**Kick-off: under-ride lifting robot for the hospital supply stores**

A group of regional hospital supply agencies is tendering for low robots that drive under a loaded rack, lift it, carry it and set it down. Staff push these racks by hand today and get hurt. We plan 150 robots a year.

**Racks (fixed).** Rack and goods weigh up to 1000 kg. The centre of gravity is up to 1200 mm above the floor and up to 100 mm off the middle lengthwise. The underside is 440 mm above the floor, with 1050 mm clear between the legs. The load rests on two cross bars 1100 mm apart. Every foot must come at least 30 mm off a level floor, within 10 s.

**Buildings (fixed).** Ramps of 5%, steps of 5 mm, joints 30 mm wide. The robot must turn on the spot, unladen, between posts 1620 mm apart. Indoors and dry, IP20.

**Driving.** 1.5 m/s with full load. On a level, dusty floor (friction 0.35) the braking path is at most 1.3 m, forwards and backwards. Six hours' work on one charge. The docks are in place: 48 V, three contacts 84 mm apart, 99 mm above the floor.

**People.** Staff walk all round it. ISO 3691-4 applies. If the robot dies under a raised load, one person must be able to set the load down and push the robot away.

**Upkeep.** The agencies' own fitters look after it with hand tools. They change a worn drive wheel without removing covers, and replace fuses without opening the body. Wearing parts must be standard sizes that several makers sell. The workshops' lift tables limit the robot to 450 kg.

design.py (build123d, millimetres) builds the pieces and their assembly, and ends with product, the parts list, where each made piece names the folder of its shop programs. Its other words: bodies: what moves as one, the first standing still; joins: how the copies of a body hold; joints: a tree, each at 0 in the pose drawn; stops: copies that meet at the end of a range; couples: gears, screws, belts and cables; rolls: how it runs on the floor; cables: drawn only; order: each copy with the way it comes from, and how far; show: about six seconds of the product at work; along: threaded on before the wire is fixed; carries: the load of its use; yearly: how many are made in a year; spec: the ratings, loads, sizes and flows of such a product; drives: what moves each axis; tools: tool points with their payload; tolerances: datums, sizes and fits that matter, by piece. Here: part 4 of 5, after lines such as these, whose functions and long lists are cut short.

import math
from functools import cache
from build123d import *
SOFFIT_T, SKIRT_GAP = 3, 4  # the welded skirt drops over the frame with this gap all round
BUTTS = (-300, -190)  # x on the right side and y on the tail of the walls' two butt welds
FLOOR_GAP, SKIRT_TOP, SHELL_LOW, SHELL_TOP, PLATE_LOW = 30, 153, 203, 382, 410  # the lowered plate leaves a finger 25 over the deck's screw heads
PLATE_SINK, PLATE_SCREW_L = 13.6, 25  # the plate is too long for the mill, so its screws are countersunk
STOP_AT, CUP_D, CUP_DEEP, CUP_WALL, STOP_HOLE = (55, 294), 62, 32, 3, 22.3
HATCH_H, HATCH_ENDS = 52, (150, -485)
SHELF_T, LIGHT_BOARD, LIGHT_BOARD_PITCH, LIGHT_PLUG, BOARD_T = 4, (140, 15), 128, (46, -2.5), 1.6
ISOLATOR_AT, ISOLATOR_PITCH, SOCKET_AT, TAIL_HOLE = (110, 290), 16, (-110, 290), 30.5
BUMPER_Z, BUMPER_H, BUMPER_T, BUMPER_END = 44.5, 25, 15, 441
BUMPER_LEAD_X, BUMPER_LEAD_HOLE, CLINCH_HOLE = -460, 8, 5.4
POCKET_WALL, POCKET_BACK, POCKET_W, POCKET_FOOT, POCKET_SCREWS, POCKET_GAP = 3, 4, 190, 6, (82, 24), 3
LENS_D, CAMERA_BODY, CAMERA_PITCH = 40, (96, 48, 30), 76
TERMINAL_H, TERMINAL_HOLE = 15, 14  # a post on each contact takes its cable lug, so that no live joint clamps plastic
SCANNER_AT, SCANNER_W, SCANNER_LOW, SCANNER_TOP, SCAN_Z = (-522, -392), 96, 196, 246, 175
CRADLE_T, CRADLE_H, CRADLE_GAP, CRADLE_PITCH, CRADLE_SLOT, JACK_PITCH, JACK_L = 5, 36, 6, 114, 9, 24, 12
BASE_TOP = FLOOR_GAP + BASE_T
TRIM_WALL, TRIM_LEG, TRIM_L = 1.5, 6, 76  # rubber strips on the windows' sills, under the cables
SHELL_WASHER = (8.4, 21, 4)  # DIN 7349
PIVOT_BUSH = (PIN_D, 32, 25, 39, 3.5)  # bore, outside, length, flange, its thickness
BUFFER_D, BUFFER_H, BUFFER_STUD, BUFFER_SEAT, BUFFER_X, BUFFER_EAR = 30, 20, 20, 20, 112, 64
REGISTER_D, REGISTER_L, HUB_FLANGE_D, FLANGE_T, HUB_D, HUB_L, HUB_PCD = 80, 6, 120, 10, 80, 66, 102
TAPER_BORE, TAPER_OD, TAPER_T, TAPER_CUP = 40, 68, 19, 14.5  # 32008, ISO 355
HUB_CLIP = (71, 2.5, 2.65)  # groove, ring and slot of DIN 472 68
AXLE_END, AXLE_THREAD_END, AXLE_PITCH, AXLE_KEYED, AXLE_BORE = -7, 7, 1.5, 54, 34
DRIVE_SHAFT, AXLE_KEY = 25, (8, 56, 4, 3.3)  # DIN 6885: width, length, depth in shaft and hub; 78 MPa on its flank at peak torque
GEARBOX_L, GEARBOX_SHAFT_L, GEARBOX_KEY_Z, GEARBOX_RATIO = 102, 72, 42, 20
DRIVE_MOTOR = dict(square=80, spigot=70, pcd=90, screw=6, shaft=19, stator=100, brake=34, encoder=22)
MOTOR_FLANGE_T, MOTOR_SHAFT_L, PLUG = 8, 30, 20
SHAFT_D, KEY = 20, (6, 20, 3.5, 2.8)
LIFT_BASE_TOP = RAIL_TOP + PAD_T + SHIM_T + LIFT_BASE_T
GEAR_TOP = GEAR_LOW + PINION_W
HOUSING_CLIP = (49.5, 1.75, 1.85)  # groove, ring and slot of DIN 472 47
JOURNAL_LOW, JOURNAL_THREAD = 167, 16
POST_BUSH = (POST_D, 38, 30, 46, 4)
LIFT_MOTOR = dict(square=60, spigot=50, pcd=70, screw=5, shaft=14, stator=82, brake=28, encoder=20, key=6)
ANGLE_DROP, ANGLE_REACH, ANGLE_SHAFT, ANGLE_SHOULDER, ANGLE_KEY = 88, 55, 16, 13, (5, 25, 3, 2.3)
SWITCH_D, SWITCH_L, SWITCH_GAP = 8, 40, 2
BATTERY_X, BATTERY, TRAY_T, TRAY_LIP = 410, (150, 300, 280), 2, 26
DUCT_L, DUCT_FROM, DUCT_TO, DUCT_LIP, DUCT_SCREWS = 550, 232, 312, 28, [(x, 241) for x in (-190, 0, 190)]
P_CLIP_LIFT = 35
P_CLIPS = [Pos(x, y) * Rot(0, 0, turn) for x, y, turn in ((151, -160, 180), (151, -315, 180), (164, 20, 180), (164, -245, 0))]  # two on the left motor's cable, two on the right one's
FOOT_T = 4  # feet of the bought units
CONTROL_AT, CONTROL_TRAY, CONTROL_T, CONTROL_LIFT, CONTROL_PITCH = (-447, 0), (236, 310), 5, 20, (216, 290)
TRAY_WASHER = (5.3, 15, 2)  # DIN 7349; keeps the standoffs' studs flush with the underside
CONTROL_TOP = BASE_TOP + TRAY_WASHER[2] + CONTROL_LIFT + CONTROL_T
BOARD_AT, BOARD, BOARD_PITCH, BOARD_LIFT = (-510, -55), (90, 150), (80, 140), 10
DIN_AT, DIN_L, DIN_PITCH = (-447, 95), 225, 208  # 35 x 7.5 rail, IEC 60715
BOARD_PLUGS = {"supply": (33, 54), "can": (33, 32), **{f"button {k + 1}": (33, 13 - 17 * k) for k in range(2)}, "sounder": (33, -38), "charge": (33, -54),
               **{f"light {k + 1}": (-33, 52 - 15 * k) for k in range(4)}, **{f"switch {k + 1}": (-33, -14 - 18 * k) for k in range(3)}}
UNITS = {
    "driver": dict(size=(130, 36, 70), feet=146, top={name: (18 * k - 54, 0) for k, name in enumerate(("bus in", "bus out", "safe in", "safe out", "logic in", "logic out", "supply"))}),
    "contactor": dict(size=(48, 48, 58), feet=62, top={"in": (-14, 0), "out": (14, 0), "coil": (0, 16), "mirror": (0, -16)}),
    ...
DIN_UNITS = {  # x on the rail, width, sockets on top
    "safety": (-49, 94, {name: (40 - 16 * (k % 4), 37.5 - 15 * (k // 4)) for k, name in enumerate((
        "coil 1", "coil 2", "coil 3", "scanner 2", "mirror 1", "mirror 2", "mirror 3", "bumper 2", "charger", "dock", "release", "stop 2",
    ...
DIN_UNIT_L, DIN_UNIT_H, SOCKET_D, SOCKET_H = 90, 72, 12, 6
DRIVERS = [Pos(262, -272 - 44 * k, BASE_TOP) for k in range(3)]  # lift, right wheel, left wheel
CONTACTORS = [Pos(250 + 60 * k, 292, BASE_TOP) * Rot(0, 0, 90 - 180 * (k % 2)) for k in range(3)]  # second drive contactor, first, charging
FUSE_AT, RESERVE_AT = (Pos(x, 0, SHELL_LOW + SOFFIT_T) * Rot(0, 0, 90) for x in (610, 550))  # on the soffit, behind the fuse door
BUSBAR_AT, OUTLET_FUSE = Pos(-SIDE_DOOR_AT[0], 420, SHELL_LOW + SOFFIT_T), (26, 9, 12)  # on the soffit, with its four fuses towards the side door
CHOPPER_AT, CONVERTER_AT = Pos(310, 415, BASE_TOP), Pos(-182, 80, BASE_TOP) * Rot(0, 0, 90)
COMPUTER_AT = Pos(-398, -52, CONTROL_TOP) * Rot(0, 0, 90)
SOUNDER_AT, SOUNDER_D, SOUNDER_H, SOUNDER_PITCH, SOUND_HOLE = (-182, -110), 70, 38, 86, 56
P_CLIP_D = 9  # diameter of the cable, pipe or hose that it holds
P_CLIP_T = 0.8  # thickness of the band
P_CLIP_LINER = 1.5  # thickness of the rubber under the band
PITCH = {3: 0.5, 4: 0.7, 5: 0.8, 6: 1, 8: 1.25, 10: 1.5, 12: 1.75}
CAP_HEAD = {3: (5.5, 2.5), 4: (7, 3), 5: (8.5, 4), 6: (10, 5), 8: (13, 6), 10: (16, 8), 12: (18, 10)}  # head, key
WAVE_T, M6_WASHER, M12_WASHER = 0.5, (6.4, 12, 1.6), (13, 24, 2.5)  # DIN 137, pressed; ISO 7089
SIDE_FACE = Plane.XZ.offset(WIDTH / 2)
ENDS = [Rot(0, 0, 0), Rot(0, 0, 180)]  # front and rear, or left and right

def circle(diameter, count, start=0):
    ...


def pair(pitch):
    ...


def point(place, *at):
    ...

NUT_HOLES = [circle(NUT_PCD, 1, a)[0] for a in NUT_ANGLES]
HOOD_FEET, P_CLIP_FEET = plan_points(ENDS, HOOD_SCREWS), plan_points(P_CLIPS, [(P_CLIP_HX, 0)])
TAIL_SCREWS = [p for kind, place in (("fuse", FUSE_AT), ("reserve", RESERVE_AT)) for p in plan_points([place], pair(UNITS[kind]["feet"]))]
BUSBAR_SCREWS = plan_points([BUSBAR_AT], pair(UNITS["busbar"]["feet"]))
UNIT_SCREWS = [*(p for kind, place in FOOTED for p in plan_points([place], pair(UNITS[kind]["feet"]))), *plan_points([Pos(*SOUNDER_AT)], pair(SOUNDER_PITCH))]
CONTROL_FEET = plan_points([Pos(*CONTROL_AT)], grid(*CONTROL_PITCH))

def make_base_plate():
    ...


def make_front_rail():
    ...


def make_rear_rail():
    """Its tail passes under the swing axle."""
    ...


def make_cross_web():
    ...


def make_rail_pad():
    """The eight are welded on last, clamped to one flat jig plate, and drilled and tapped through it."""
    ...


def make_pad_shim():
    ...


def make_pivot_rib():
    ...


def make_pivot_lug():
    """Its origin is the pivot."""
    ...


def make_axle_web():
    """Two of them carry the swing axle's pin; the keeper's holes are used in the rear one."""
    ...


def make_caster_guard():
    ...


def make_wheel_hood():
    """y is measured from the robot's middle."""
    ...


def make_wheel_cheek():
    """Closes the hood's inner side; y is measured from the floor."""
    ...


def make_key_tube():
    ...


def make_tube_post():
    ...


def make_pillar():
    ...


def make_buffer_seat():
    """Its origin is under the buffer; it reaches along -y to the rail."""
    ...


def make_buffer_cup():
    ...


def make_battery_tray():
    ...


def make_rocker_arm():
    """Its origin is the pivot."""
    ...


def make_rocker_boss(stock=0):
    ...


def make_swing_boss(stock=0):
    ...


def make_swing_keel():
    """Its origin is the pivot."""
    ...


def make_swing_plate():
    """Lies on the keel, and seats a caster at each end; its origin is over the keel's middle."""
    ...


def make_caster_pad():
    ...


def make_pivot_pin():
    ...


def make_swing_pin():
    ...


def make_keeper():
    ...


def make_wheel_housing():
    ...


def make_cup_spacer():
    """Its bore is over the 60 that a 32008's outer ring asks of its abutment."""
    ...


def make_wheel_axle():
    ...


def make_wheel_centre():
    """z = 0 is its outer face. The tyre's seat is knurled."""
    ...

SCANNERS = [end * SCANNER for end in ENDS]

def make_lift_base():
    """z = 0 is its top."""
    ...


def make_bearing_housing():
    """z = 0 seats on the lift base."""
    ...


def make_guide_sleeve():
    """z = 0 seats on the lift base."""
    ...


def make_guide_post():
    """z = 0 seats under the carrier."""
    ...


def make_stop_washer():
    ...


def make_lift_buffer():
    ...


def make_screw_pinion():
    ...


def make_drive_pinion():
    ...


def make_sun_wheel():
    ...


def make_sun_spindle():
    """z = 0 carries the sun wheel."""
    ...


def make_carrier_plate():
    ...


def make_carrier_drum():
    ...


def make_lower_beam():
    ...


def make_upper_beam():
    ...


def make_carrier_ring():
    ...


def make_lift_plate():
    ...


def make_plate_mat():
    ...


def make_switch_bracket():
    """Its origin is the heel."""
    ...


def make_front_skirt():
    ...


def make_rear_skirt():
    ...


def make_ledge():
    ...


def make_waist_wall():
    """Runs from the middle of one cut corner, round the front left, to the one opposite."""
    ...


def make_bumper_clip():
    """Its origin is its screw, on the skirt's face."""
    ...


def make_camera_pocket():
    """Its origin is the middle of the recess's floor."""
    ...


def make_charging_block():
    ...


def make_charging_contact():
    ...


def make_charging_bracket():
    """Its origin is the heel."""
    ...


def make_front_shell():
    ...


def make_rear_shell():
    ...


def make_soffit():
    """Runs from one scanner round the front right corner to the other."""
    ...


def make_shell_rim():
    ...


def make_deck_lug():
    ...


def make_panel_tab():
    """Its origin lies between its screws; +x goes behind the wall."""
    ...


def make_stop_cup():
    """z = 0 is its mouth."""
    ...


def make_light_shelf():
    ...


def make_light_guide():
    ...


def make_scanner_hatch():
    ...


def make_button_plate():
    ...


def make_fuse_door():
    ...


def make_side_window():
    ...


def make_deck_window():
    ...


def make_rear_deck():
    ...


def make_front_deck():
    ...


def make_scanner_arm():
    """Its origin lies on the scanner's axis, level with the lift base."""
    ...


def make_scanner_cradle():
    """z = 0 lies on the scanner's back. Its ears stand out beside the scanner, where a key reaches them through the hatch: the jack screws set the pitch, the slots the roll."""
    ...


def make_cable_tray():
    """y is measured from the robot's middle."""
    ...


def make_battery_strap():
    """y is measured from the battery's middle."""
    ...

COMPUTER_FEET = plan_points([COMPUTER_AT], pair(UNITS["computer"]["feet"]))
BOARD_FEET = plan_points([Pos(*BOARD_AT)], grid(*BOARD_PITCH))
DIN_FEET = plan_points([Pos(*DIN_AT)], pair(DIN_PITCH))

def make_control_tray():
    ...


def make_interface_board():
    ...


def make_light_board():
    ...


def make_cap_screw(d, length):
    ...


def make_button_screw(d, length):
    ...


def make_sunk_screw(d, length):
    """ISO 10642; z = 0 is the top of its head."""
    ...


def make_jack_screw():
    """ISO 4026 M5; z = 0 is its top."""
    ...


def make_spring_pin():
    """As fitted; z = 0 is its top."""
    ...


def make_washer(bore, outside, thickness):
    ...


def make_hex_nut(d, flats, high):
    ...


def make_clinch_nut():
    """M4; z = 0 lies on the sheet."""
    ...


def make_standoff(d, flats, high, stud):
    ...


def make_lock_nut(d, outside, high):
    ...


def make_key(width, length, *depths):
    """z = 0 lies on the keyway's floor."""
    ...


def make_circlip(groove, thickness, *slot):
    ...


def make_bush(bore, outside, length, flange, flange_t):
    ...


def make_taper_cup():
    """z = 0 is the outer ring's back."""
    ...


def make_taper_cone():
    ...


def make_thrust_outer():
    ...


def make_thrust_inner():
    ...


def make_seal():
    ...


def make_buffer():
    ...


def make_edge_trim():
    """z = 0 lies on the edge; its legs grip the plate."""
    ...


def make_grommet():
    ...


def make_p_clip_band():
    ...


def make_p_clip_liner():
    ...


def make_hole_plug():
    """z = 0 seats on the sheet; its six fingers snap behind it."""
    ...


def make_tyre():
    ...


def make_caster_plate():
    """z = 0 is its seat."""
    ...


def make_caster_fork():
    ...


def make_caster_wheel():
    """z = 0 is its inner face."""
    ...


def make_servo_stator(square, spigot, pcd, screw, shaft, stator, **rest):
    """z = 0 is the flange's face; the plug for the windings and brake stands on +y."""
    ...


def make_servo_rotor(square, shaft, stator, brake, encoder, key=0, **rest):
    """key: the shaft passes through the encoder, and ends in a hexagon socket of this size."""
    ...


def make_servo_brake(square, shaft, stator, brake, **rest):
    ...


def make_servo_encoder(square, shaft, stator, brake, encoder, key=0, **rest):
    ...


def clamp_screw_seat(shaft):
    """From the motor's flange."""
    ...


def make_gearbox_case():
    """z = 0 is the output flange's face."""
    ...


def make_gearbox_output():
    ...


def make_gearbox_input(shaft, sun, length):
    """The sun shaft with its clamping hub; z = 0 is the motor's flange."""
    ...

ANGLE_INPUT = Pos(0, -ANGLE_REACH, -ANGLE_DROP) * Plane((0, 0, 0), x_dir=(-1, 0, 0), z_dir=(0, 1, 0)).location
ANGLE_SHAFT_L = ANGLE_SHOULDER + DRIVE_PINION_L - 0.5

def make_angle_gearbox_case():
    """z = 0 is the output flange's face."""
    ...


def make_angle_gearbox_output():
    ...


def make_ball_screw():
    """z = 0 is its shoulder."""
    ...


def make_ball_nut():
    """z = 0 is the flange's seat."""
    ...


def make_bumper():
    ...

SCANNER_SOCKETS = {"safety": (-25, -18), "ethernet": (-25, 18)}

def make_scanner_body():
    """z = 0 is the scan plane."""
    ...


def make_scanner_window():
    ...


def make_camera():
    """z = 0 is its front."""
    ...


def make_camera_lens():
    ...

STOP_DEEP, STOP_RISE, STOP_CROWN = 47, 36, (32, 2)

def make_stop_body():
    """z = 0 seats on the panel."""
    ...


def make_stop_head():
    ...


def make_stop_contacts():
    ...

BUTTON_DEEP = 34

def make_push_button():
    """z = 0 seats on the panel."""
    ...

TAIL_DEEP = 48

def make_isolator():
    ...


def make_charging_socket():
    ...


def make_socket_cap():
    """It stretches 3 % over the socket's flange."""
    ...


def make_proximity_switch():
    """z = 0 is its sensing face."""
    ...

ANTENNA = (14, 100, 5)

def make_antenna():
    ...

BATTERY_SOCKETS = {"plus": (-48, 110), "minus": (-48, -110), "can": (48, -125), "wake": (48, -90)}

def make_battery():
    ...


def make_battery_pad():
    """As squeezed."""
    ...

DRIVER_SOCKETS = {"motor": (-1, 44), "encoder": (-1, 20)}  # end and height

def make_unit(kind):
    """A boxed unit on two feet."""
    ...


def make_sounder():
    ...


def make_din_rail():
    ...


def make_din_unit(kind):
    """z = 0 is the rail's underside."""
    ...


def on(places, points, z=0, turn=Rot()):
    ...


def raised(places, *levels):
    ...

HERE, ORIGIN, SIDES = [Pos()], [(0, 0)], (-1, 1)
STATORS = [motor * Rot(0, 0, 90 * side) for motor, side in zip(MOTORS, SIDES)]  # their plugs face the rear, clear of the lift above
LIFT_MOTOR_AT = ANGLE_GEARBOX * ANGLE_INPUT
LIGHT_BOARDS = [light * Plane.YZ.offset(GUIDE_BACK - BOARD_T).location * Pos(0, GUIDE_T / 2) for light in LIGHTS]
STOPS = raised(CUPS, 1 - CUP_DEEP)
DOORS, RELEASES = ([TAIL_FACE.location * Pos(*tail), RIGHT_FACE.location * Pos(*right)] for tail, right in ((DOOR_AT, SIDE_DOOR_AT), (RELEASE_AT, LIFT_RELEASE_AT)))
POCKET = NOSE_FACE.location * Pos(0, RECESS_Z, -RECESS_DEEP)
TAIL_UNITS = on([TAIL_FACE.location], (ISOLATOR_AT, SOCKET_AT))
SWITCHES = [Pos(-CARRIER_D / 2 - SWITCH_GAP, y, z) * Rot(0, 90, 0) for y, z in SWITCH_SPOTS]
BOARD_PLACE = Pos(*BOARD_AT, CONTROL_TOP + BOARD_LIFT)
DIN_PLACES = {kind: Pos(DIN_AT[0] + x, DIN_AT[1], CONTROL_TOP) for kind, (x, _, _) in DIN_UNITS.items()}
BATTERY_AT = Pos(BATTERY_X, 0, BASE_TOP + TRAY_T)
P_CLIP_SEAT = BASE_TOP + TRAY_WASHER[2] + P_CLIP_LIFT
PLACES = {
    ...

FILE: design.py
    "Cable tray screw": on(ENDS, DUCT_SCREWS, LIFT_BASE_TOP + TRAY_T),
    "Lift driver": DRIVERS[:1],
    "Wheel driver": DRIVERS[1:],
    "Contactor": CONTACTORS,
    "Main fuse": [FUSE_AT],
    "Reserve battery": [RESERVE_AT],
    "Tail unit screw": on(HERE, TAIL_SCREWS, SHELL_LOW + SOFFIT_T + FOOT_T),
    "Brake chopper": [CHOPPER_AT],
    "Distribution block": [BUSBAR_AT],
    "Distribution block screw": on(HERE, BUSBAR_SCREWS, SHELL_LOW + SOFFIT_T + FOOT_T),
    "Converter": [CONVERTER_AT],
    "Speaker": [Pos(*SOUNDER_AT, BASE_TOP)],
    "Unit screw": on(HERE, UNIT_SCREWS, BASE_TOP + FOOT_T),
    "Tray washer": on(HERE, CONTROL_FEET + P_CLIP_FEET, BASE_TOP),
    "P-clip standoff": on(HERE, P_CLIP_FEET, BASE_TOP + TRAY_WASHER[2]),
    **dict.fromkeys(("P-clip band", "P-clip liner"), raised(P_CLIPS, P_CLIP_SEAT)),
    "P-clip screw": on(HERE, P_CLIP_FEET, P_CLIP_SEAT + 2 * P_CLIP_T + 0.2),
    "Tray standoff": on(HERE, CONTROL_FEET, BASE_TOP + TRAY_WASHER[2]),
    "Control tray": [Pos(*CONTROL_AT, CONTROL_TOP - CONTROL_T)],
    "Control tray screw": on(HERE, CONTROL_FEET, CONTROL_TOP),
    "Computer": [COMPUTER_AT],
    "Computer screw": on(HERE, COMPUTER_FEET, CONTROL_TOP + FOOT_T),
    "Board standoff": on(HERE, BOARD_FEET, CONTROL_TOP),
    "Interface board": [BOARD_PLACE],
    "Board screw": on(HERE, BOARD_FEET, CONTROL_TOP + BOARD_LIFT + BOARD_T),
    "DIN rail": [Pos(*DIN_AT, CONTROL_TOP)],
    "DIN rail screw": on(HERE, DIN_FEET, CONTROL_TOP + 1),
    "Safety controller": [DIN_PLACES["safety"]],
    "Ethernet switch": [DIN_PLACES["switch"]],
    "Wireless client": [DIN_PLACES["wifi"]],
    "Terminal block": [DIN_PLACES["terminals"]],
}

CAP_SCREWS = {
    "Keeper screw, thread lock": (6, 16), "Caster screw, thread lock": (10, 16), "Housing screw, thread lock": (8, 25), "Gearbox screw, thread lock": (8, 40), "Drive motor screw, thread lock": (6, 20),
    "Lift base screw, thread lock": (12, 30), "Bearing housing screw": (6, 20), "Guide sleeve screw": (6, 20), "Ball nut screw": (6, 20), "Sun screw, thread lock": (6, 25), "Lift gearbox screw": (5, 20),
    "Drive pinion screw, thread lock": (5, 12), "Hub clamp screw": (5, 12), "Lift motor screw": (5, 16), "Post screw, thread lock": (10, 25), "Switch bracket screw": (5, 10), "Light guide screw": (4, 20),
    "Shell screw": (8, 20), "Scanner arm screw": (8, 16), "Scanner screw": (5, 12), "Cradle screw, thread lock": (5, 16), "Pocket screw": (5, 12), "Contact screw": (6, 20), "Terminal screw": (6, 12), "Block screw": (6, 16),
    "Charging bracket screw": (5, 8), "Strap screw": (5, 8), "Unit screw": (5, 10), "Control tray screw": (5, 12), "Computer screw": (5, 10), "Tail unit screw": (5, 8),
    "Distribution block screw": (5, 8), "Hood screw": (5, 8), "P-clip screw": (5, 10),
}
BUTTON_SCREWS = {
    "Clip screw": (4, 6), "Light board screw": (3, 8), "Panel screw": (3, 6), "Deck screw": (5, 8), "Camera screw": (4, 10), "Cable tray screw": (5, 8), "Board screw": (3, 6), "DIN rail screw": (5, 6),
}


def placed(name, piece=None):
    if piece is None:
        piece = make_cap_screw(*CAP_SCREWS[name]) if name in CAP_SCREWS else make_button_screw(*BUTTON_SCREWS[name])
    return [place * piece for place in PLACES[name]]


# Cables
# Each is drawn as one cord from socket to socket, without its cores, plugs and lugs, and without the ties that hold it to the frame and the trays

def socket(place, *at, way=(0, 0, 1), body="chassis"):
    """Where a cable ends, and the way in which it leaves."""
    return body, point(place, *at), point(place, *way) - place.position


def on_top(place, sockets, high):
    return {name: socket(place, x, y, high + SOCKET_H) for name, (x, y) in sockets.items()}


def unit_sockets(kind, place):
    return on_top(place, UNITS[kind]["top"], UNITS[kind]["size"][2])


def motor_sockets(place, motor, body):
    square, stator, brake, encoder = (motor[key] for key in ("square", "stator", "brake", "encoder"))
    plugs = {"motor": (0, PLUG, PLUG - stator), "brake": (0, PLUG / 2 + 2, -stator - brake / 2)}  # across the plug, above the housing, along the axis
    plugs |= {name: (x, PLUG / 2 + 6, -stator - brake - encoder / 2) for name, (x, _) in zip(("encoder", "speed"), pair(PLUG / 2))}
    return {name: socket(place, x, square / 2 + y, z, way=(0, 1, 0), body=body) for name, (x, y, z) in plugs.items()}


def leads(place, deep, spread, *names):
    """From the back of a part that sits in a panel."""
    return {name: socket(place, x, y, -deep, way=(0, 0, -1)) for name, (x, y) in zip(names, circle(spread, len(names), 90))}


SOCKETS = {f"{owner} {name}".strip(): end for owner, ends in {
    "battery": on_top(BATTERY_AT, BATTERY_SOCKETS, BATTERY[2]),
    "isolator": {name: socket(TAIL_UNITS[0], x, 0, -TAIL_DEEP, way=(0, 0, -1)) for name, (x, _) in zip(("in", "out"), pair(ISOLATOR_PITCH))} | leads(TAIL_UNITS[0], TAIL_DEEP - 8, 22, "auxiliary in", "auxiliary out"),
    "socket": leads(TAIL_UNITS[1], TAIL_DEEP, 18, "plus", "minus", "pilot"),
    "release": leads(RELEASES[0], BUTTON_DEEP, 16, "in", "left", "right", "link", "monitor"),
    "lift release": leads(RELEASES[1], BUTTON_DEEP, 16, "link", "brake"),
    "power": leads(BUTTONS[0], BUTTON_DEEP, 14, "wake"),
    "contact": {name: socket(place, 0, CAP_HEAD[6][0] / 2, 3, way=(0, 1, 0)) for name, place in zip(("minus", "pilot", "plus"), PLACES["Terminal screw"])},
    **{kind: unit_sockets(kind, place) for kind, place in (("fuse", FUSE_AT), ("reserve", RESERVE_AT), ("chopper", CHOPPER_AT), ("busbar", BUSBAR_AT), ("converter", CONVERTER_AT), ("computer", COMPUTER_AT))},
    **{name: unit_sockets("contactor", place) for name, place in zip(("K2", "K1", "K3"), CONTACTORS)},
    **{f"{axis} driver": unit_sockets("driver", place) | {name: socket(place, end * (UNITS["driver"]["size"][0] / 2 + 1.5), 0, z, way=(end, 0, 0)) for name, (end, z) in DRIVER_SOCKETS.items()}
       for axis, place in zip(("lift", "right", "left"), DRIVERS)},
    **{hand: motor_sockets(place, DRIVE_MOTOR, f"{hand} rocker") | {"clip": socket(clip, 0, 0, P_CLIP_SEAT + P_CLIP_T + P_CLIP_LINER + P_CLIP_D / 2, way=(0, 1, 0))} for hand, place, clip in zip(("left", "right"), STATORS, P_CLIPS[::2])},
    "lift": motor_sockets(LIFT_MOTOR_AT, LIFT_MOTOR, "chassis"),
    **{kind: on_top(place, DIN_UNITS[kind][2], DIN_UNIT_H) for kind, place in DIN_PLACES.items()},
    "board": {name: socket(BOARD_PLACE, x, y, BOARD_T) for name, (x, y) in BOARD_PLUGS.items()},
    **{f"scanner {k + 1}": on_top(place, SCANNER_SOCKETS, SCANNER_TOP) for k, place in enumerate(SCANNERS)},
    "stop": {k + 1: socket(place, 5, -19, 8 - STOP_DEEP, way=(0, -1, 0)) for k, place in enumerate(STOPS)},
    "bumper": {k + 1: socket(end * SIDE_FACE.location, BUMPER_LEAD_X, BUMPER_Z, 0, way=(0, 0, -1)) for k, end in enumerate(ENDS)},
    "light": {k + 1: socket(place, *LIGHT_PLUG, 0, way=(0, 0, -1)) for k, place in enumerate(LIGHT_BOARDS)},
    **{name: {k + 1: socket(place, 0, 0, -deep, way=(0, 0, -1)) for k, place in enumerate(places)}
       for name, places, deep in (("button", BUTTONS, BUTTON_DEEP), ("proximity", SWITCHES, SWITCH_L), ("antenna", PLACES["Antenna"], ANTENNA[2]))},
    "camera": {"": socket(POCKET, 0, 0, -POCKET_BACK - CAMERA_BODY[2] - SOCKET_H, way=(0, 0, -1))},
    "speaker": {"": socket(Pos(*SOUNDER_AT, BASE_TOP), 0, 0, SOUNDER_H)},
}.items() for name, end in ends.items()}

BEND, LEAD_OUT = 3.5, 30  # bends, in diameters; the straight run off a slanted socket


def cable(d, colour, start, end, way, clip=None):
    """Each word of way runs the cable along that axis to the level given, or else to the level of its end. With a clip, it hangs free as far as that, and the way begins there."""
    through = [SOCKETS[name] for name in (start, clip) if name]
    (_, first, out), (end_body, last, back) = through[-1], SOCKETS[end]
    slanted = lambda direction: max(map(abs, direction)) < 0.999
    corners, goal = [first, *[first + out * LEAD_OUT] * slanted(out)], last + back * LEAD_OUT * slanted(back)
    for word in way.split():
        at, axis = list(corners[-1]), "xyz".index(word[0])
        at[axis] = float(word[1:]) if word[1:] else list(goal)[axis]
        corners.append(Vector(at))
    corners += [last] * slanted(back)
    for before, corner, after in zip(corners, corners[1:], corners[2:]):
        a, b = (corner - before).normalized(), (after - corner).normalized()
        reach = BEND * d * math.tan(math.radians(a.get_angle(b)) / 2)
        through += [stop for stop in (("chassis", corner - a * reach, a), ("chassis", corner + b * reach, b)) if min((stop[1] - through[-1][1]).length, (stop[1] - last).length) > 2]
    through.append((end_body, last, -back))
    return {"d": d, "finish": f"{colour} rubber", "through": [[on_body, [round(v, 1) for v in at], [round(v, 3) + 0.0 for v in heading]] for on_body, at, heading in through]}


CABLES = [
    # Battery and charging
    cable(8, "red", "battery plus", "isolator in", "z352 x564 y44 z y x"),
    cable(8, "red", "isolator out", "fuse in", "x552 y x z"),
    cable(8, "red", "fuse out", "K1 in", "z276 x504 z168 y228 x y z"),
    cable(8, "red", "K1 out", "K2 in", "z128 x z"),
    cable(8, "red", "K2 out", "busbar plus", "z196 x336 z280 y x z"),
    cable(8, "black", "battery minus", "busbar minus", "z352 y164 x420 z284 y284 x y z"),
    cable(6, "red", "fuse charge", "K3 in", "z272 x496 z176 y236 x412 z128 x y z"),
    cable(6, "red", "contact plus", "K3 out", "z73 y186 x456 z136 y228 x y z"),
    cable(6, "black", "contact minus", "busbar charge", "z61 y186 x412 z216 y z272 x z"),
    cable(6, "red", "socket plus", "fuse socket", "x568 y x z"),
    cable(6, "black", "socket minus", "busbar socket", "x580 z212 y368 z260 x y z"),
    cable(4, "grey", "battery wake", "power wake", "z340 x492 z220 y-244 x-296 z y-396 x y"),
    # Drives
    cable(9, "black", "busbar driver 3", "lift driver supply", "z292 y312 z228 y240 x324 y-204 x252 y x z"),
    cable(9, "black", "busbar driver 2", "right driver supply", "z268 y344 x324 y-164 x388 z184 y x z"),
    cable(9, "black", "busbar driver 1", "left driver supply", "z304 y316 z240 x324 y-204 x252 y-272 x y z"),
    cable(9, "black", "busbar chopper", "chopper supply", "z268 y344 z144 y x z"),
    cable(7, "orange", "lift motor", "lift driver motor", "z188 x268 y-136 x216 y x164 z x"),
    cable(9, "orange", "right motor", "right driver motor", "y x", "right clip"),
    cable(9, "orange", "left motor", "left driver motor", "y x", "left clip"),
    cable(5, "green", "lift encoder", "lift driver encoder", "z180 x240 y124 x152 y-20 z y x"),
    cable(5, "green", "right encoder", "right driver encoder", "x142 y-172 z y x"),
    cable(5, "green", "left encoder", "left driver encoder", "x156 y z x"),
    # 24 V
    cable(4, "red", "fuse logic", "converter plus", "z276 x492 y164 x332 y272 z216 x-280 z188 x y200 z96 y z"),
    cable(4, "black", "busbar logic", "converter minus", "z260 y232 z216 x196 y264 x-280 z188 x y z"),
    cable(6, "blue", "converter out", "terminals in", "z184 y x z"),
    cable(4, "blue", "terminals safety", "safety supply", "z172 y56 x-428 y x z"),
    cable(4, "blue", "terminals switch", "switch supply", "z164 x z"),
    cable(4, "blue", "terminals wifi", "wifi supply", "z156 x z"),
    cable(4, "blue", "terminals board", "board supply", "z156 y z124 x z"),
    cable(4, "blue", "terminals computer", "computer supply", "z156 x-332 y x z"),
    cable(4, "blue", "terminals drivers", "lift driver logic in", "z188 x-244 y-260 x-280 z216 x y-300 z141 y z"),
    cable(4, "blue", "lift driver logic out", "right driver logic in", "z140 x252 y x z"),
    cable(4, "blue", "right driver logic out", "left driver logic in", "z148 x252 y x z"),
    # Brake release
    cable(4, "blue", "terminals reserve", "reserve in", "z216 x-344 y-248 x520 y z288 x z"),
    cable(4, "blue", "reserve out", "isolator auxiliary in", "z y x"),
    cable(4, "blue", "isolator auxiliary out", "release in", "x588 z248 y z x"),
    cable(4, "blue", "left brake", "release left", "x152 z188 y124 x332 y160 x504 y128 z y x"),
    cable(4, "blue", "right brake", "release right", "x172 z144 x332 y z x"),
    cable(4, "blue", "release link", "lift release link", "x z252 y380 z y"),
    cable(4, "blue", "lift brake", "lift release brake", "z188 y328 z216 y388 x z y"),
    # Safety circuit
    cable(5, "yellow", "left speed", "safety left speed", "x144 z48 x240 y-184 z188 y-280 x288 z236 x y z"),
    cable(5, "yellow", "right speed", "safety right speed", "x152 z148 y324 z272 y288 z236 x-512 y x z"),
    cable(4, "yellow", "safety charger", "socket pilot", "z248 x-348 z220 y-252 x524 y z x"),
    cable(4, "yellow", "safety stop 1", "stop 1", "z228 y x z"),
    cable(4, "yellow", "safety stop 2", "stop 2", "z224 y264 x-532 y296 x252 y x z"),
    cable(4, "yellow", "safety bumper 1", "bumper 1", "z188 y-288 x-412 y-372 z y-444 x y"),
    cable(4, "yellow", "safety bumper 2", "bumper 2", "z216 y256 x-280 y304 x160 z244 y376 z y444 x y"),
    cable(5, "yellow", "safety scanner 1", "scanner 1 safety", "z212 y36 x y-268 z272 y z"),
    cable(5, "yellow", "safety scanner 2", "scanner 2 safety", "z196 y272 z236 x308 z276 x y z"),
    cable(4, "yellow", "safety coil 1", "K1 coil", "z196 y256 x-280 z236 x z116 y z"),
    cable(4, "yellow", "safety coil 2", "K2 coil", "z236 y264 x280 z196 y x z"),
    cable(4, "yellow", "safety coil 3", "K3 coil", "z216 y248 x180 z244 x216 z216 x y z"),
    cable(4, "yellow", "safety mirror 1", "K1 mirror", "z224 y248 x172 y z252 x z"),
    cable(4, "yellow", "safety mirror 2", "K2 mirror", "z236 x-504 y280 x300 z172 y252 x y z"),
    cable(4, "yellow", "safety mirror 3", "K3 mirror", "z224 y288 x168 z252 y320 z200 x y z"),
    cable(4, "yellow", "contact pilot", "safety dock", "z67 y186 x432 z232 y248 x220 z264 x180 z236 x-444 y136 x y z"),
    cable(4, "yellow", "safety release", "release monitor", "z224 x-540 y304 x144 z x424 y x"),
    cable(4, "yellow", "safety reset", "button 3", "z196 y-336 x-408 y-380 x z y"),
    cable(4, "yellow", "safety drives", "lift driver safe in", "z216 x-532 y x z244 y-320 z136 y z"),
    cable(4, "yellow", "lift driver safe out", "right driver safe in", "z128 y-244 x216 y-280 x y z"),
    cable(4, "yellow", "right driver safe out", "left driver safe in", "z128 y-388 x216 y x z"),
    # CAN, Ethernet and radio
    cable(5, "purple", "computer drives", "lift driver bus in", "z224 y x z260 y-324 z140 y z"),
    cable(5, "purple", "lift driver bus out", "right driver bus in", "z144 x172 y x z"),
    cable(5, "purple", "right driver bus out", "left driver bus in", "z152 x172 y x z"),
    cable(5, "purple", "computer battery", "battery can", "z188 y-260 x-288 z224 x248 z276 x332 y-160 x z344 y z"),
    cable(5, "purple", "computer can", "board can", "z140 y12 x y z"),
    cable(5, "grey", "switch computer", "computer ethernet", "z160 x y z"),
    cable(5, "grey", "switch safety", "safety ethernet", "z160 y20 x-400 y x z"),
    cable(5, "grey", "switch wifi", "wifi ethernet", "z160 x z"),
    cable(5, "grey", "switch scanner 1", "scanner 1 ethernet", "z244 x y-324 z280 y z"),
    cable(5, "grey", "switch scanner 2", "scanner 2 ethernet", "z236 y240 x304 z276 y280 x y z"),
    cable(4, "black", "computer camera", "camera", "z144 x-556 y z x"),
    cable(3, "black", "wifi antenna 1", "antenna 1", "z152 y-8 x-440 z x y"),
    cable(3, "black", "wifi antenna 2", "antenna 2", "z248 x y z"),
    # From the interface board
    cable(4, "white", "board light 1", "light 1", "z144 x-496 z240 y-328 x z y"),
    cable(4, "white", "board light 2", "light 2", "z144 y112 x-504 z216 x y z"),
    cable(4, "white", "board light 3", "light 3", "z144 x-480 z228 y-284 x280 y x z"),
    cable(4, "white", "board light 4", "light 4", "z136 x-464 z228 y268 x144 y296 z296 x428 z y x"),
    cable(4, "grey", "board button 1", "button 1", "z144 x-396 z y-396 x y"),
    cable(4, "grey", "board button 2", "button 2", "z120 x-448 y-88 z196 y-288 x y-380 z y"),
    cable(4, "black", "board switch 1", "proximity 1", "z136 x-440 y z x"),
    cable(4, "black", "board switch 2", "proximity 2", "z136 y-56 x-448 y z x"),
    cable(4, "black", "board switch 3", "proximity 3", "z144 y-184 x-408 z256 x-372 y z x"),
    cable(4, "white", "board sounder", "speaker", "z124 y-56 x y z"),
    cable(4, "white", "board charge", "safety request", "z160 x-508 y x z"),
]

if __name__ == "__main__":
    assembly = Compound(children=[
        *placed("Base plate", make_base_plate()),  # Base plate
        *placed("Front rail", make_front_rail()),  # Front rail
        *placed("Rear rail", make_rear_rail()),  # Rear rail
        *placed("Cross web", make_cross_web()),  # Cross web
        *placed("Rail pad", make_rail_pad()),  # Rail pad
        *placed("Pad shim", make_pad_shim()),  # Pad shim
        *placed("Pivot rib", make_pivot_rib()),  # Pivot rib
        *placed("Pivot lug", make_pivot_lug()),  # Pivot lug
        *placed("Axle web", make_axle_web()),  # Axle web
        *placed("Caster guard", make_caster_guard()),  # Caster guard
        *placed("Tube post", make_tube_post()),  # Tube post
        *placed("Key tube", make_key_tube()),  # Key tube
        *placed("Pillar", make_pillar()),  # Pillar
        *placed("Battery tray", make_battery_tray()),  # Battery tray
        *placed("Buffer seat", make_buffer_seat()),  # Buffer seat
        *placed("Buffer cup", make_buffer_cup()),  # Buffer cup
        *placed("Rocker buffer", make_buffer()),  # Rocker buffer
        *placed("Edge trim", make_edge_trim()),  # Edge trim
        *placed("Grommet", make_grommet()),  # Grommet
        *placed("Wheel hood", make_wheel_hood()),  # Wheel hood
        *placed("Wheel cheek", make_wheel_cheek()),  # Wheel cheek
        *placed("Hood screw"),  # Hood screw
        *placed("Rocker arm", make_rocker_arm()),  # Rocker arm
        *placed("Rocker boss", make_rocker_boss()),  # Rocker boss
        *placed("Caster pad", make_caster_pad()),  # Caster pad
        *placed("Swing keel", make_swing_keel()),  # Swing keel
        *placed("Swing boss", make_swing_boss()),  # Swing boss
        *placed("Swing plate", make_swing_plate()),  # Swing plate
        *placed("Pivot bush", make_bush(*PIVOT_BUSH)),  # Pivot bush
        *placed("Pivot pin", make_pivot_pin()),  # Pivot pin
        *placed("Swing pin", make_swing_pin()),  # Swing pin
        *placed("Keeper", make_keeper()),  # Keeper
        *placed("Keeper screw, thread lock"),  # Keeper screw, thread lock
        *placed("Caster plate", make_caster_plate()),  # Caster plate
        *placed("Caster fork", make_caster_fork()),  # Caster fork
        *placed("Caster wheel", make_caster_wheel()),  # Caster wheel
        *placed("Caster screw, thread lock"),  # Caster screw, thread lock
        *placed("Wheel housing", make_wheel_housing()),  # Wheel housing
        *placed("Wheel axle", make_wheel_axle()),  # Wheel axle
        *placed("Wheel circlip", make_circlip(*HUB_CLIP)),  # Wheel circlip
        *placed("Cup spacer", make_cup_spacer()),  # Cup spacer
        *placed("Wheel bearing outer ring", make_taper_cup()),  # Wheel bearing outer ring
        *placed("Wheel bearing inner ring", make_taper_cone()),  # Wheel bearing inner ring
        *placed("Wheel seal", make_seal()),  # Wheel seal
        *placed("Axle lock nut", make_lock_nut(TAPER_BORE, 58, 9)),  # Axle lock nut
        *placed("Housing screw, thread lock"),  # Housing screw, thread lock
        *placed("Gearbox screw, thread lock"),  # Gearbox screw, thread lock
        *placed("Wheel centre", make_wheel_centre()),  # Wheel centre
        *placed("Tyre", make_tyre()),  # Tyre
        *placed("Wheel screw, thread lock", make_sunk_screw(8, 20)),  # Wheel screw, thread lock
        *placed("Drive gearbox", make_gearbox_case()),  # Drive gearbox
        *placed("Drive gearbox output", make_gearbox_output()),  # Drive gearbox output
        *placed("Axle key", make_key(*AXLE_KEY)),  # Axle key
        *placed("Drive gearbox input", make_gearbox_input(DRIVE_MOTOR["shaft"], 14, 60)),  # Drive gearbox input
        *placed("Drive motor", make_servo_stator(**DRIVE_MOTOR)),  # Drive motor
        *placed("Drive rotor", make_servo_rotor(**DRIVE_MOTOR)),  # Drive rotor
        *placed("Drive brake", make_servo_brake(**DRIVE_MOTOR)),  # Drive brake
        *placed("Drive encoder", make_servo_encoder(**DRIVE_MOTOR)),  # Drive encoder
        *placed("Drive motor screw, thread lock"),  # Drive motor screw, thread lock
        *placed("Lift base", make_lift_base()),  # Lift base
        *placed("Lift base washer", make_washer(*M12_WASHER)),  # Lift base washer
        *placed("Lift base screw, thread lock"),  # Lift base screw, thread lock
        *placed("Lift base pin", make_spring_pin()),  # Lift base pin
        *placed("Bearing housing", make_bearing_housing()),  # Bearing housing
        *placed("Screw bearing outer ring", make_thrust_outer()),  # Screw bearing outer ring
        *placed("Screw bearing inner ring", make_thrust_inner()),  # Screw bearing inner ring
        *placed("Housing circlip", make_circlip(*HOUSING_CLIP)),  # Housing circlip
        *placed("Bearing housing screw"),  # Bearing housing screw
        *placed("Screw lock nut", make_lock_nut(SHAFT_D, 32, 12)),  # Screw lock nut
        *placed("Guide sleeve", make_guide_sleeve()),  # Guide sleeve
        *placed("Guide sleeve screw"),  # Guide sleeve screw
        *placed("Guide bush", make_bush(*POST_BUSH)),  # Guide bush
        *placed("Ball screw", make_ball_screw()),  # Ball screw
        *placed("Screw pinion", make_screw_pinion()),  # Screw pinion
        *placed("Screw key", make_key(*KEY)),  # Screw key
        *placed("Ball nut", make_ball_nut()),  # Ball nut
        *placed("Ball nut screw"),  # Ball nut screw
        *placed("Sun wheel", make_sun_wheel()),  # Sun wheel
        *placed("Sun spindle", make_sun_spindle()),  # Sun spindle
        *placed("Sun screw, thread lock"),  # Sun screw, thread lock
        *placed("Lift gearbox", make_angle_gearbox_case()),  # Lift gearbox
        *placed("Lift gearbox output", make_angle_gearbox_output()),  # Lift gearbox output
        *placed("Lift gearbox screw"),  # Lift gearbox screw
        *placed("Drive pinion key", make_key(*ANGLE_KEY)),  # Drive pinion key
        *placed("Drive pinion", make_drive_pinion()),  # Drive pinion
        *placed("Drive pinion washer", make_washer(5.3, 25, 2)),  # Drive pinion washer
        *placed("Drive pinion screw, thread lock"),  # Drive pinion screw, thread lock
        *placed("Lift gearbox input", make_gearbox_input(LIFT_MOTOR["shaft"], 12, 44)),  # Lift gearbox input
        *placed("Lift motor", make_servo_stator(**LIFT_MOTOR)),  # Lift motor
        *placed("Lift rotor", make_servo_rotor(**LIFT_MOTOR)),  # Lift rotor
        *placed("Lift brake", make_servo_brake(**LIFT_MOTOR)),  # Lift brake
        *placed("Lift encoder", make_servo_encoder(**LIFT_MOTOR)),  # Lift encoder
        *placed("Lift motor screw"),  # Lift motor screw
        *placed("Hub clamp screw"),  # Hub clamp screw
        *placed("Carrier plate", make_carrier_plate()),  # Carrier plate
        *placed("Carrier drum", make_carrier_drum()),  # Carrier drum
        *placed("Lower beam", make_lower_beam()),  # Lower beam
        *placed("Upper beam", make_upper_beam()),  # Upper beam
        *placed("Carrier ring", make_carrier_ring()),  # Carrier ring
        *placed("Guide post", make_guide_post()),  # Guide post
        *placed("Lift buffer", make_lift_buffer()),  # Lift buffer
        *placed("Stop washer", make_stop_washer()),  # Stop washer
        *placed("Post screw, thread lock"),  # Post screw, thread lock
        *placed("Lift plate", make_lift_plate()),  # Lift plate
        *placed("Plate screw", make_sunk_screw(6, PLATE_SCREW_L)),  # Plate screw
        *placed("Plate mat", make_plate_mat()),  # Plate mat
        *placed("Switch bracket", make_switch_bracket()),  # Switch bracket
        *placed("Switch bracket screw"),  # Switch bracket screw
        *placed("Proximity switch", make_proximity_switch()),  # Proximity switch
        *placed("Switch nut", make_hex_nut(SWITCH_D, 13, 4)),  # Switch nut
        *placed("Front skirt", make_front_skirt()),  # Front skirt
        *placed("Rear skirt", make_rear_skirt()),  # Rear skirt
        *placed("Ledge", make_ledge()),  # Ledge
        *placed("Waist wall", make_waist_wall()),  # Waist wall
        *placed("Bumper", make_bumper()),  # Bumper
        *placed("Clip nut", make_clinch_nut()),  # Clip nut
        *placed("Bumper clip", make_bumper_clip()),  # Bumper clip
        *placed("Clip screw"),  # Clip screw
        *placed("Hole plug", make_hole_plug()),  # Hole plug
        *placed("Waist spacer", make_standoff(8, 13, SHELL_LOW - SKIRT_TOP, 14)),  # Waist spacer
        *placed("Front shell", make_front_shell()),  # Front shell
        *placed("Rear shell", make_rear_shell()),  # Rear shell
        *placed("Soffit", make_soffit()),  # Soffit
        *placed("Shell rim", make_shell_rim()),  # Shell rim
        *placed("Deck lug", make_deck_lug()),  # Deck lug
        *placed("Panel tab", make_panel_tab()),  # Panel tab
        *placed("Stop cup", make_stop_cup()),  # Stop cup
        *placed("Light shelf", make_light_shelf()),  # Light shelf
        *placed("Light guide", make_light_guide()),  # Light guide
        *placed("Light guide washer", make_washer(4.3, 9, WAVE_T)),  # Light guide washer
        *placed("Light guide screw"),  # Light guide screw
        *placed("Light board", make_light_board()),  # Light board
        *placed("Light board screw"),  # Light board screw
        *placed("Scanner hatch", make_scanner_hatch()),  # Scanner hatch
        *placed("Button plate", make_button_plate()),  # Button plate
        *placed("Fuse door", make_fuse_door()),  # Fuse door
        *placed("Panel screw"),  # Panel screw
        *placed("Push button", make_push_button()),  # Push button
        *placed("Push button nut", make_hex_nut(25, 30, 4)),  # Push button nut
        *placed("Stop legend", make_washer(STOP_HOLE, CUP_D - 2, 1)),  # Stop legend
        *placed("Emergency stop body", make_stop_body()),  # Emergency stop body
        *placed("Emergency stop head", make_stop_head()),  # Emergency stop head
        *placed("Emergency stop contacts", make_stop_contacts()),  # Emergency stop contacts
        *placed("Emergency stop nut", make_lock_nut(22, 30, 6)),  # Emergency stop nut
        *placed("Side window", make_side_window()),  # Side window
        *placed("Deck window", make_deck_window()),  # Deck window
        *placed("Antenna", make_antenna()),  # Antenna
        *placed("Battery isolator", make_isolator()),  # Battery isolator
        *placed("Charging socket", make_charging_socket()),  # Charging socket
        *placed("Socket cap", make_socket_cap()),  # Socket cap
        *placed("Brake release button", make_push_button()),  # Brake release button
        *placed("Brake release nut", make_hex_nut(25, 30, 4)),  # Brake release nut
        *placed("Panel nut", make_hex_nut(30, 36, 5)),  # Panel nut
        *placed("Shell washer", make_washer(*SHELL_WASHER)),  # Shell washer
        *placed("Shell screw"),  # Shell screw
        *placed("Front deck", make_front_deck()),  # Front deck
        *placed("Rear deck", make_rear_deck()),  # Rear deck
        *placed("Deck screw"),  # Deck screw
        *placed("Scanner arm", make_scanner_arm()),  # Scanner arm

        *placed("Scanner arm screw"),  # Scanner arm screw
        *placed("Scanner arm pin", make_spring_pin()),  # Scanner arm pin
        *placed("Scanner cradle", make_scanner_cradle()),  # Scanner cradle
        *placed("Jack screw, thread lock", make_jack_screw()),  # Jack screw, thread lock
        *placed("Cradle screw, thread lock"),  # Cradle screw, thread lock
        *placed("Safety scanner", make_scanner_body()),  # Safety scanner
        *placed("Scanner window", make_scanner_window()),  # Scanner window
        *placed("Scanner screw"),  # Scanner screw
        *placed("Camera pocket", make_camera_pocket()),  # Camera pocket
        *placed("Camera", make_camera()),  # Camera
        *placed("Camera lens", make_camera_lens()),  # Camera lens
        *placed("Camera washer", make_washer(4.3, 9, WAVE_T)),  # Camera washer
        *placed("Camera screw"),  # Camera screw
        *placed("Pocket washer", make_washer(5.3, 10, WAVE_T)),  # Pocket washer
        *placed("Pocket screw"),  # Pocket screw
        *placed("Charging bracket", make_charging_bracket()),  # Charging bracket
        *placed("Charging block", make_charging_block()),  # Charging block
        *placed("Charging contact", make_charging_contact()),  # Charging contact
        *placed("Contact washer", make_washer(*M6_WASHER)),  # Contact washer
        *placed("Contact screw"),  # Contact screw
        *placed("Terminal post", make_standoff(6, 10, TERMINAL_H, 10)),  # Terminal post
        *placed("Terminal washer", make_washer(*M6_WASHER)),  # Terminal washer
        *placed("Terminal screw"),  # Terminal screw
        *placed("Block screw"),  # Block screw
        *placed("Charging bracket screw"),  # Charging bracket screw
        *placed("Battery", make_battery()),  # Battery
        *placed("Battery strap", make_battery_strap()),  # Battery strap
        *placed("Battery pad", make_battery_pad()),  # Battery pad
        *placed("Strap screw"),  # Strap screw
        *placed("Cable tray", make_cable_tray()),  # Cable tray
        *placed("Cable tray screw"),  # Cable tray screw
        *placed("Lift driver", make_unit("driver")),  # Lift driver
        *placed("Wheel driver", make_unit("driver")),  # Wheel driver
        *placed("Contactor", make_unit("contactor")),  # Contactor
        *placed("Main fuse", make_unit("fuse")),  # Main fuse
        *placed("Reserve battery", make_unit("reserve")),  # Reserve battery
        *placed("Tail unit screw"),  # Tail unit screw
        *placed("Brake chopper", make_unit("chopper")),  # Brake chopper
        *placed("Distribution block", make_unit("busbar")),  # Distribution block
        *placed("Distribution block screw"),  # Distribution block screw
        *placed("Converter", make_unit("converter")),  # Converter
        *placed("Speaker", make_sounder()),  # Speaker
        *placed("Unit screw"),  # Unit screw
        *placed("Tray washer", make_washer(*TRAY_WASHER)),  # Tray washer
        *placed("P-clip standoff", make_standoff(5, 8, P_CLIP_LIFT, 8)),  # P-clip standoff
        *placed("P-clip band", make_p_clip_band()),  # P-clip band
        *placed("P-clip liner", make_p_clip_liner()),  # P-clip liner
        *placed("P-clip screw"),  # P-clip screw
        *placed("Tray standoff", make_standoff(5, 8, CONTROL_LIFT, 8)),  # Tray standoff
        *placed("Control tray", make_control_tray()),  # Control tray
        *placed("Control tray screw"),  # Control tray screw
        *placed("Computer", make_unit("computer")),  # Computer
        *placed("Computer screw"),  # Computer screw
        *placed("Board standoff", make_standoff(3, 5.5, BOARD_LIFT, 6)),  # Board standoff
        *placed("Interface board", make_interface_board()),  # Interface board
        *placed("Board screw"),  # Board screw
        *placed("DIN rail", make_din_rail()),  # DIN rail
        *placed("DIN rail screw"),  # DIN rail screw
        *placed("Safety controller", make_din_unit("safety")),  # Safety controller
        *placed("Ethernet switch", make_din_unit("switch")),  # Ethernet switch
        *placed("Wireless client", make_din_unit("wifi")),  # Wireless client
        *placed("Terminal block", make_din_unit("terminals")),  # Terminal block
    ])


def copies(*pieces, of=(0, 1)):
    """The copies of these pieces; of = (k, n): the k-th of n equal shares of each."""
    k, n = of
    return [f"{piece}-{i + 1}" for piece in pieces for i in range(len(PLACES[piece]) * k // n, len(PLACES[piece]) * (k + 1) // n)]


def place_of(copy):
    piece, _, number = copy.rpartition("-")
    return PLACES[piece][int(number) - 1]


def wall_at(copy, wall="shell"):
    x, y, _ = place_of(copy).position
    return f"Rear {wall}-1" if x > BUTTS[0] and y > BUTTS[1] else f"Front {wall}-1"


def way_of(copy, way):
    place = place_of(copy)
    return [round(v, 5) + 0.0 for v in point(place, *way) - place.position]


Z_UP, Z_DOWN = (0, 0, 1), (0, 0, -1)


def put(piece, of=(0, 1), way=Z_UP, travel=60):
    """Steps for the copies of one piece; way is in the piece's own coordinates."""
    steps = {}
    for copy in copies(piece, of=of):
        steps.setdefault(tuple(way_of(copy, way)), []).append(copy)
    return [{"put": names, "from": list(world), "travel": travel} for world, names in steps.items()]


def each(piece, **how):
    """As put, for copies that touch one another."""
    return [{**step, "put": [copy]} for step in put(piece, **how) for copy in step["put"]]


def unit(*pieces, of=(0, 1), way=Z_UP, travel=100):
    """One step for the parts of a bought unit."""
    names = copies(*pieces, of=of)
    return [{"put": names, "from": way_of(names[0], way), "travel": travel}]


def group(name, steps, way=Z_UP, travel=150):
    return [{"group": name, "steps": steps}, {"put": ["@" + name], "from": list(way), "travel": travel}]


def lowered(what, copy, way, travel):
    """Comes down into the shell, then against its wall."""
    return {"put": [what], "path": [[travel * v for v in way_of(copy, way)], [0, 0, SHELL_TOP - SHELL_LOW + HATCH_H]]}


def joined(how, piece, other):
    """Joins each copy to the other piece's copy of the same share."""
    many, few = copies(piece), copies(other)
    return [[copy, few[k * len(few) // len(many)], how] for k, copy in enumerate(many)]


def made(material, finish, *names):
    return {name: {"folder": name.lower().replace(" ", "_"), "material": material, "finish": finish} for name in names}


def bought(what, material, finish, grams, *threads):
    return {"bought": what, "material": material, "finish": finish, "grams": grams, **({"threads": [t for some in threads for t in some]} if threads else {})}


def thread(male, d, low, high, pitch=None, places=HERE):
    return [{"male": male, "d": d, "pitch": pitch or PITCH[d], "from": list(point(p, 0, 0, low)), "to": list(point(p, 0, 0, high))} for p in places]


def clamp_thread(motor):
    return thread(False, 5, -5, -14, places=[clamp_screw_seat(motor["shaft"])])


def standoff(d, high, stud, material, finish, grams):
    return bought(f"hexagon standoff M{d} x {high}, stud {stud}", material, finish, grams, thread(True, d, 0, -stud), thread(False, d, high, high - min(2.5 * d, high - 2)))


BLUE, FRAME_GREY, STEEL = "#3f6db3 paint", "#4a4d52 paint", "mild steel S235"
DRIVE_SERVO = "servo motor 48 V 1 kW, 3.2 N m, 3000 rpm, with 4 N m spring brake 24 V with a second release input, and 17-bit safety encoder with a second, sin/cos output"
LIFT_SERVO = "servo motor 48 V 400 W, 1.27 N m, 3000 rpm, with 1.3 N m spring brake 24 V with a second release input, hollow multi-turn encoder and 6 mm hexagon socket for hand drive"
DRIVE_GEARBOX, LIFT_GEARBOX = "planetary gearbox 20:1, two stages, keyed shaft 25, 120 N m rated, 190 N m peak", "right-angle planetary gearbox 20:1, 44 N m"
CASTER = "twin-wheel swivel castor 100 x 35 polyurethane, axle 20, plate 120 x 120, 800 kg"
TAPER, THRUST = "taper roller bearing 32008, 40 x 68 x 19", "angular contact ball bearing 7204-2RS, 20 x 47 x 14"
BALL_SCREW, STOP = "ball screw and nut 25 x 5, thread 156 long, flange tapped M6, 16.9 kN", "emergency stop button 22 mm, 40 mm low head, twist release, 2 NC"
SCANNER_UNIT, CAMERA = "safety laser scanner 275 degrees, 24 V 4 W", "depth camera 5 V 3 W"
PUSH_BUTTON, RELEASE_BUTTON = "panel push button 25 mm, momentary, 2 NO, flush, lit 24 V", "panel push button 25 mm, momentary, 2 NO and 1 forced NC, flush, 24 V 3 A"
DRIVER = "separate 24 V logic supply, soft start, CAN, safe stop 1 and safe torque off, brake output"

PIECES = {
    **made("structural steel S355", FRAME_GREY, "Base plate", "Front rail", "Rear rail", "Cross web", "Rail pad", "Pivot rib", "Pivot lug", "Buffer seat", "Axle web", "Tube post"),
    **made(STEEL, FRAME_GREY, "Pillar", "Battery tray", "Key tube"),
    **made("steel DC01", FRAME_GREY, "Caster guard", "Wheel hood", "Wheel cheek"),
    **made("steel DC01", "zinc steel", "Pad shim"),
    **made("structural steel S355", "#d9a514 paint", "Rocker arm", "Rocker boss", "Caster pad", "Swing keel", "Swing boss", "Swing plate"),
    **made("steel C45", "ground steel", "Pivot pin", "Swing pin", "Guide post"),
    **made("steel C45", "blackened steel", "Wheel housing", "Wheel axle", "Wheel centre", "Bearing housing", "Guide sleeve", "Screw pinion", "Drive pinion", "Sun wheel", "Sun spindle", "Cup spacer"),
    **made("structural steel S355", "zinc steel", "Lift base", "Keeper", "Stop washer", "Scanner arm", "Scanner cradle", "Buffer cup"),
    **made("structural steel S355", "black paint", "Carrier plate", "Carrier drum", "Carrier ring", "Lower beam", "Upper beam"),
    **made("aluminium 6061-T6", "#8b8b8d paint", "Lift plate"),
    **made("rubber NBR", "#3b3b3c rubber", "Plate mat", "Lift buffer"),
    **made("steel DC01", BLUE, "Front skirt", "Rear skirt", "Ledge", "Waist wall", "Front shell", "Rear shell", "Soffit", "Shell rim", "Scanner hatch", "Button plate", "Fuse door"),
    **made(STEEL, BLUE, "Deck lug", "Panel tab", "Light shelf"),
    **made(STEEL, "#16222e paint", "Stop cup"),
    **made("aluminium 5052-H32", "#242426 paint", "Front deck", "Rear deck"),
    **made("steel DC01", "#55565a paint", "Bumper clip"),
    **made("acrylic", "#10d2ff plastic", "Light guide"),
    **made("ABS", "black plastic", "Side window", "Deck window"),
    **made("ASA", "black plastic", "Camera pocket"),
    **made("acetal (POM)", "black plastic", "Charging block"),
    **made("copper", "nickel", "Charging contact"),
    **made(STEEL, "zinc steel", "Switch bracket", "Charging bracket", "Cable tray", "Battery strap", "Control tray"),
    **made("FR4", "green", "Interface board"),
    **made("FR4", "white", "Light board"),
    **{name: {"bought": f"ISO4762 M{d}x{length}", "finish": "blackened steel"} for name, (d, length) in CAP_SCREWS.items()},
    **{name: {"bought": f"ISO7380 M{d}x{length}", "finish": "blackened steel"} for name, (d, length) in BUTTON_SCREWS.items()},
    "Plate screw": {"bought": f"ISO10642 M6x{PLATE_SCREW_L}", "finish": "blackened steel"},
    "Wheel screw, thread lock": {"bought": "ISO10642 M8x20", "finish": "blackened steel"},
    "Jack screw, thread lock": {"bought": f"ISO4026 M5x{JACK_L}", "finish": "blackened steel"},
    **dict.fromkeys(("Lift base pin", "Scanner arm pin"), bought("slotted spring pin ISO 8752 6 x 16", "spring steel", "blackened spring steel", 2.2)),
    "Rocker buffer": bought("rubber stop buffer 30 x 20, stud M8 x 20", "rubber", "black rubber", 34, thread(True, 8, 0, -BUFFER_STUD)),
    "Edge trim": bought(f"rubber edge trim for 8 mm plate, cut {TRIM_L} long", "rubber EPDM", "black rubber", 3.5),
    "Grommet": bought("rubber grommet, bore 20, for a 26 hole in 8 mm plate", "rubber EPDM", "black rubber", 4),
    "Pivot bush": bought("flanged sintered bush 25 x 32 x 25, flange 39 x 3.5", "sintered bronze", "bronze", 61),
    "Guide bush": bought("flanged sintered bush 30 x 38 x 30, flange 46 x 4", "sintered bronze", "bronze", 99),
    "Caster plate": bought(CASTER, "steel", "zinc steel", 860),
    "Caster fork": bought(CASTER, "steel", "zinc steel", 950),
    "Caster wheel": bought(CASTER, "polyurethane on iron", "#b5451f plastic", 980),
    "Wheel circlip": {**bought("bore circlip DIN 472 68 x 2.5, groove 71 x 2.65", "spring steel", "blackened spring steel", 20), "flexible": True},
    "Housing circlip": {**bought("bore circlip DIN 472 47 x 1.75, groove 49.5 x 1.85", "spring steel", "blackened spring steel", 6.5), "flexible": True},
    "Wheel bearing outer ring": bought(TAPER, "bearing steel 100Cr6", "ground steel", 89),
    "Wheel bearing inner ring": bought(TAPER, "bearing steel 100Cr6", "ground steel", 181),
    "Screw bearing outer ring": bought(THRUST, "bearing steel 100Cr6", "ground steel", 62),
    "Screw bearing inner ring": bought(THRUST, "bearing steel 100Cr6", "ground steel", 46),
    "Wheel seal": bought("rotary shaft seal 50 x 68 x 8, type A, nbr", "rubber", "black rubber", 32),
    "Axle lock nut": bought("self-locking slotted lock nut KM8, M40 x 1.5", "steel", "bright steel", 92, thread(False, TAPER_BORE, 0, 9, AXLE_PITCH)),
    "Screw lock nut": bought("self-locking slotted lock nut M20 x 1, 32 x 12", "steel", "blackened steel", 42, thread(False, SHAFT_D, 0, 12, 1)),
    "Tyre": bought("press-on tyre 200 x 50 x 170, antistatic polyurethane on a steel band, 800 kg", "polyurethane on steel", "#b5451f plastic", 1200),
    "Axle key": bought("parallel key DIN6885 A 8 x 7 x 56, steel C45", "steel C45", "bright steel", 24),
    "Screw key": bought("parallel key DIN6885 A 6 x 6 x 20, steel C45", "steel C45", "bright steel", 5.3),
    "Drive pinion key": bought("parallel key DIN6885 A 5 x 5 x 25, steel C45", "steel C45", "bright steel", 4.7),
    "Drive gearbox": bought(DRIVE_GEARBOX, "steel", "#2c2e33 paint", 2600, thread(False, 8, 0, -12, places=on(HERE, circle(HUB_PCD, 4, 45))),
                            thread(False, 6, -GEARBOX_L, 14 - GEARBOX_L, places=on(HERE, circle(DRIVE_MOTOR["pcd"], 4, 45)))),
    "Drive gearbox output": bought(DRIVE_GEARBOX, "steel", "bright steel", 1080),
    "Drive gearbox input": bought(DRIVE_GEARBOX, "steel", "bright steel", 200, clamp_thread(DRIVE_MOTOR)),
    "Drive motor": bought(DRIVE_SERVO, "aluminium, iron and copper", "black paint", 2200),
    "Drive rotor": bought(DRIVE_SERVO, "steel", "bright steel", 1000),
    "Drive brake": bought(DRIVE_SERVO, "steel", "zinc steel", 650),
    "Drive encoder": bought(DRIVE_SERVO, "aluminium", "#a3231c paint", 150),
    "Lift gearbox": bought(LIFT_GEARBOX, "steel", "#2c2e33 paint", 1500, thread(False, 5, 0, -12, places=on(HERE, circle(LIFT_MOTOR["pcd"], 4, 45))),
                           thread(False, 5, 0, 12, places=on([ANGLE_INPUT], circle(LIFT_MOTOR["pcd"], 4, 45)))),
    "Lift gearbox output": bought(LIFT_GEARBOX, "steel", "bright steel", 500, thread(False, 5, ANGLE_SHAFT_L, ANGLE_SHAFT_L - 13)),
    "Lift gearbox input": bought(LIFT_GEARBOX, "steel", "bright steel", 100, clamp_thread(LIFT_MOTOR)),
    "Lift motor": bought(LIFT_SERVO, "aluminium, iron and copper", "black paint", 950),
    "Lift rotor": bought(LIFT_SERVO, "steel", "bright steel", 420),
    "Lift brake": bought(LIFT_SERVO, "steel", "zinc steel", 330),
    "Lift encoder": bought(LIFT_SERVO, "aluminium", "#a3231c paint", 100),
    "Ball screw": bought(BALL_SCREW, "bearing steel", "bright steel", 720, thread(True, SHAFT_D, JOURNAL_LOW - GEAR_TOP, JOURNAL_LOW + JOURNAL_THREAD - GEAR_TOP, 1)),
    "Ball nut": bought(BALL_SCREW, "bearing steel", "grey steel", 368, thread(False, 6, 0, -FLANGE_T, places=on(HERE, NUT_HOLES))),
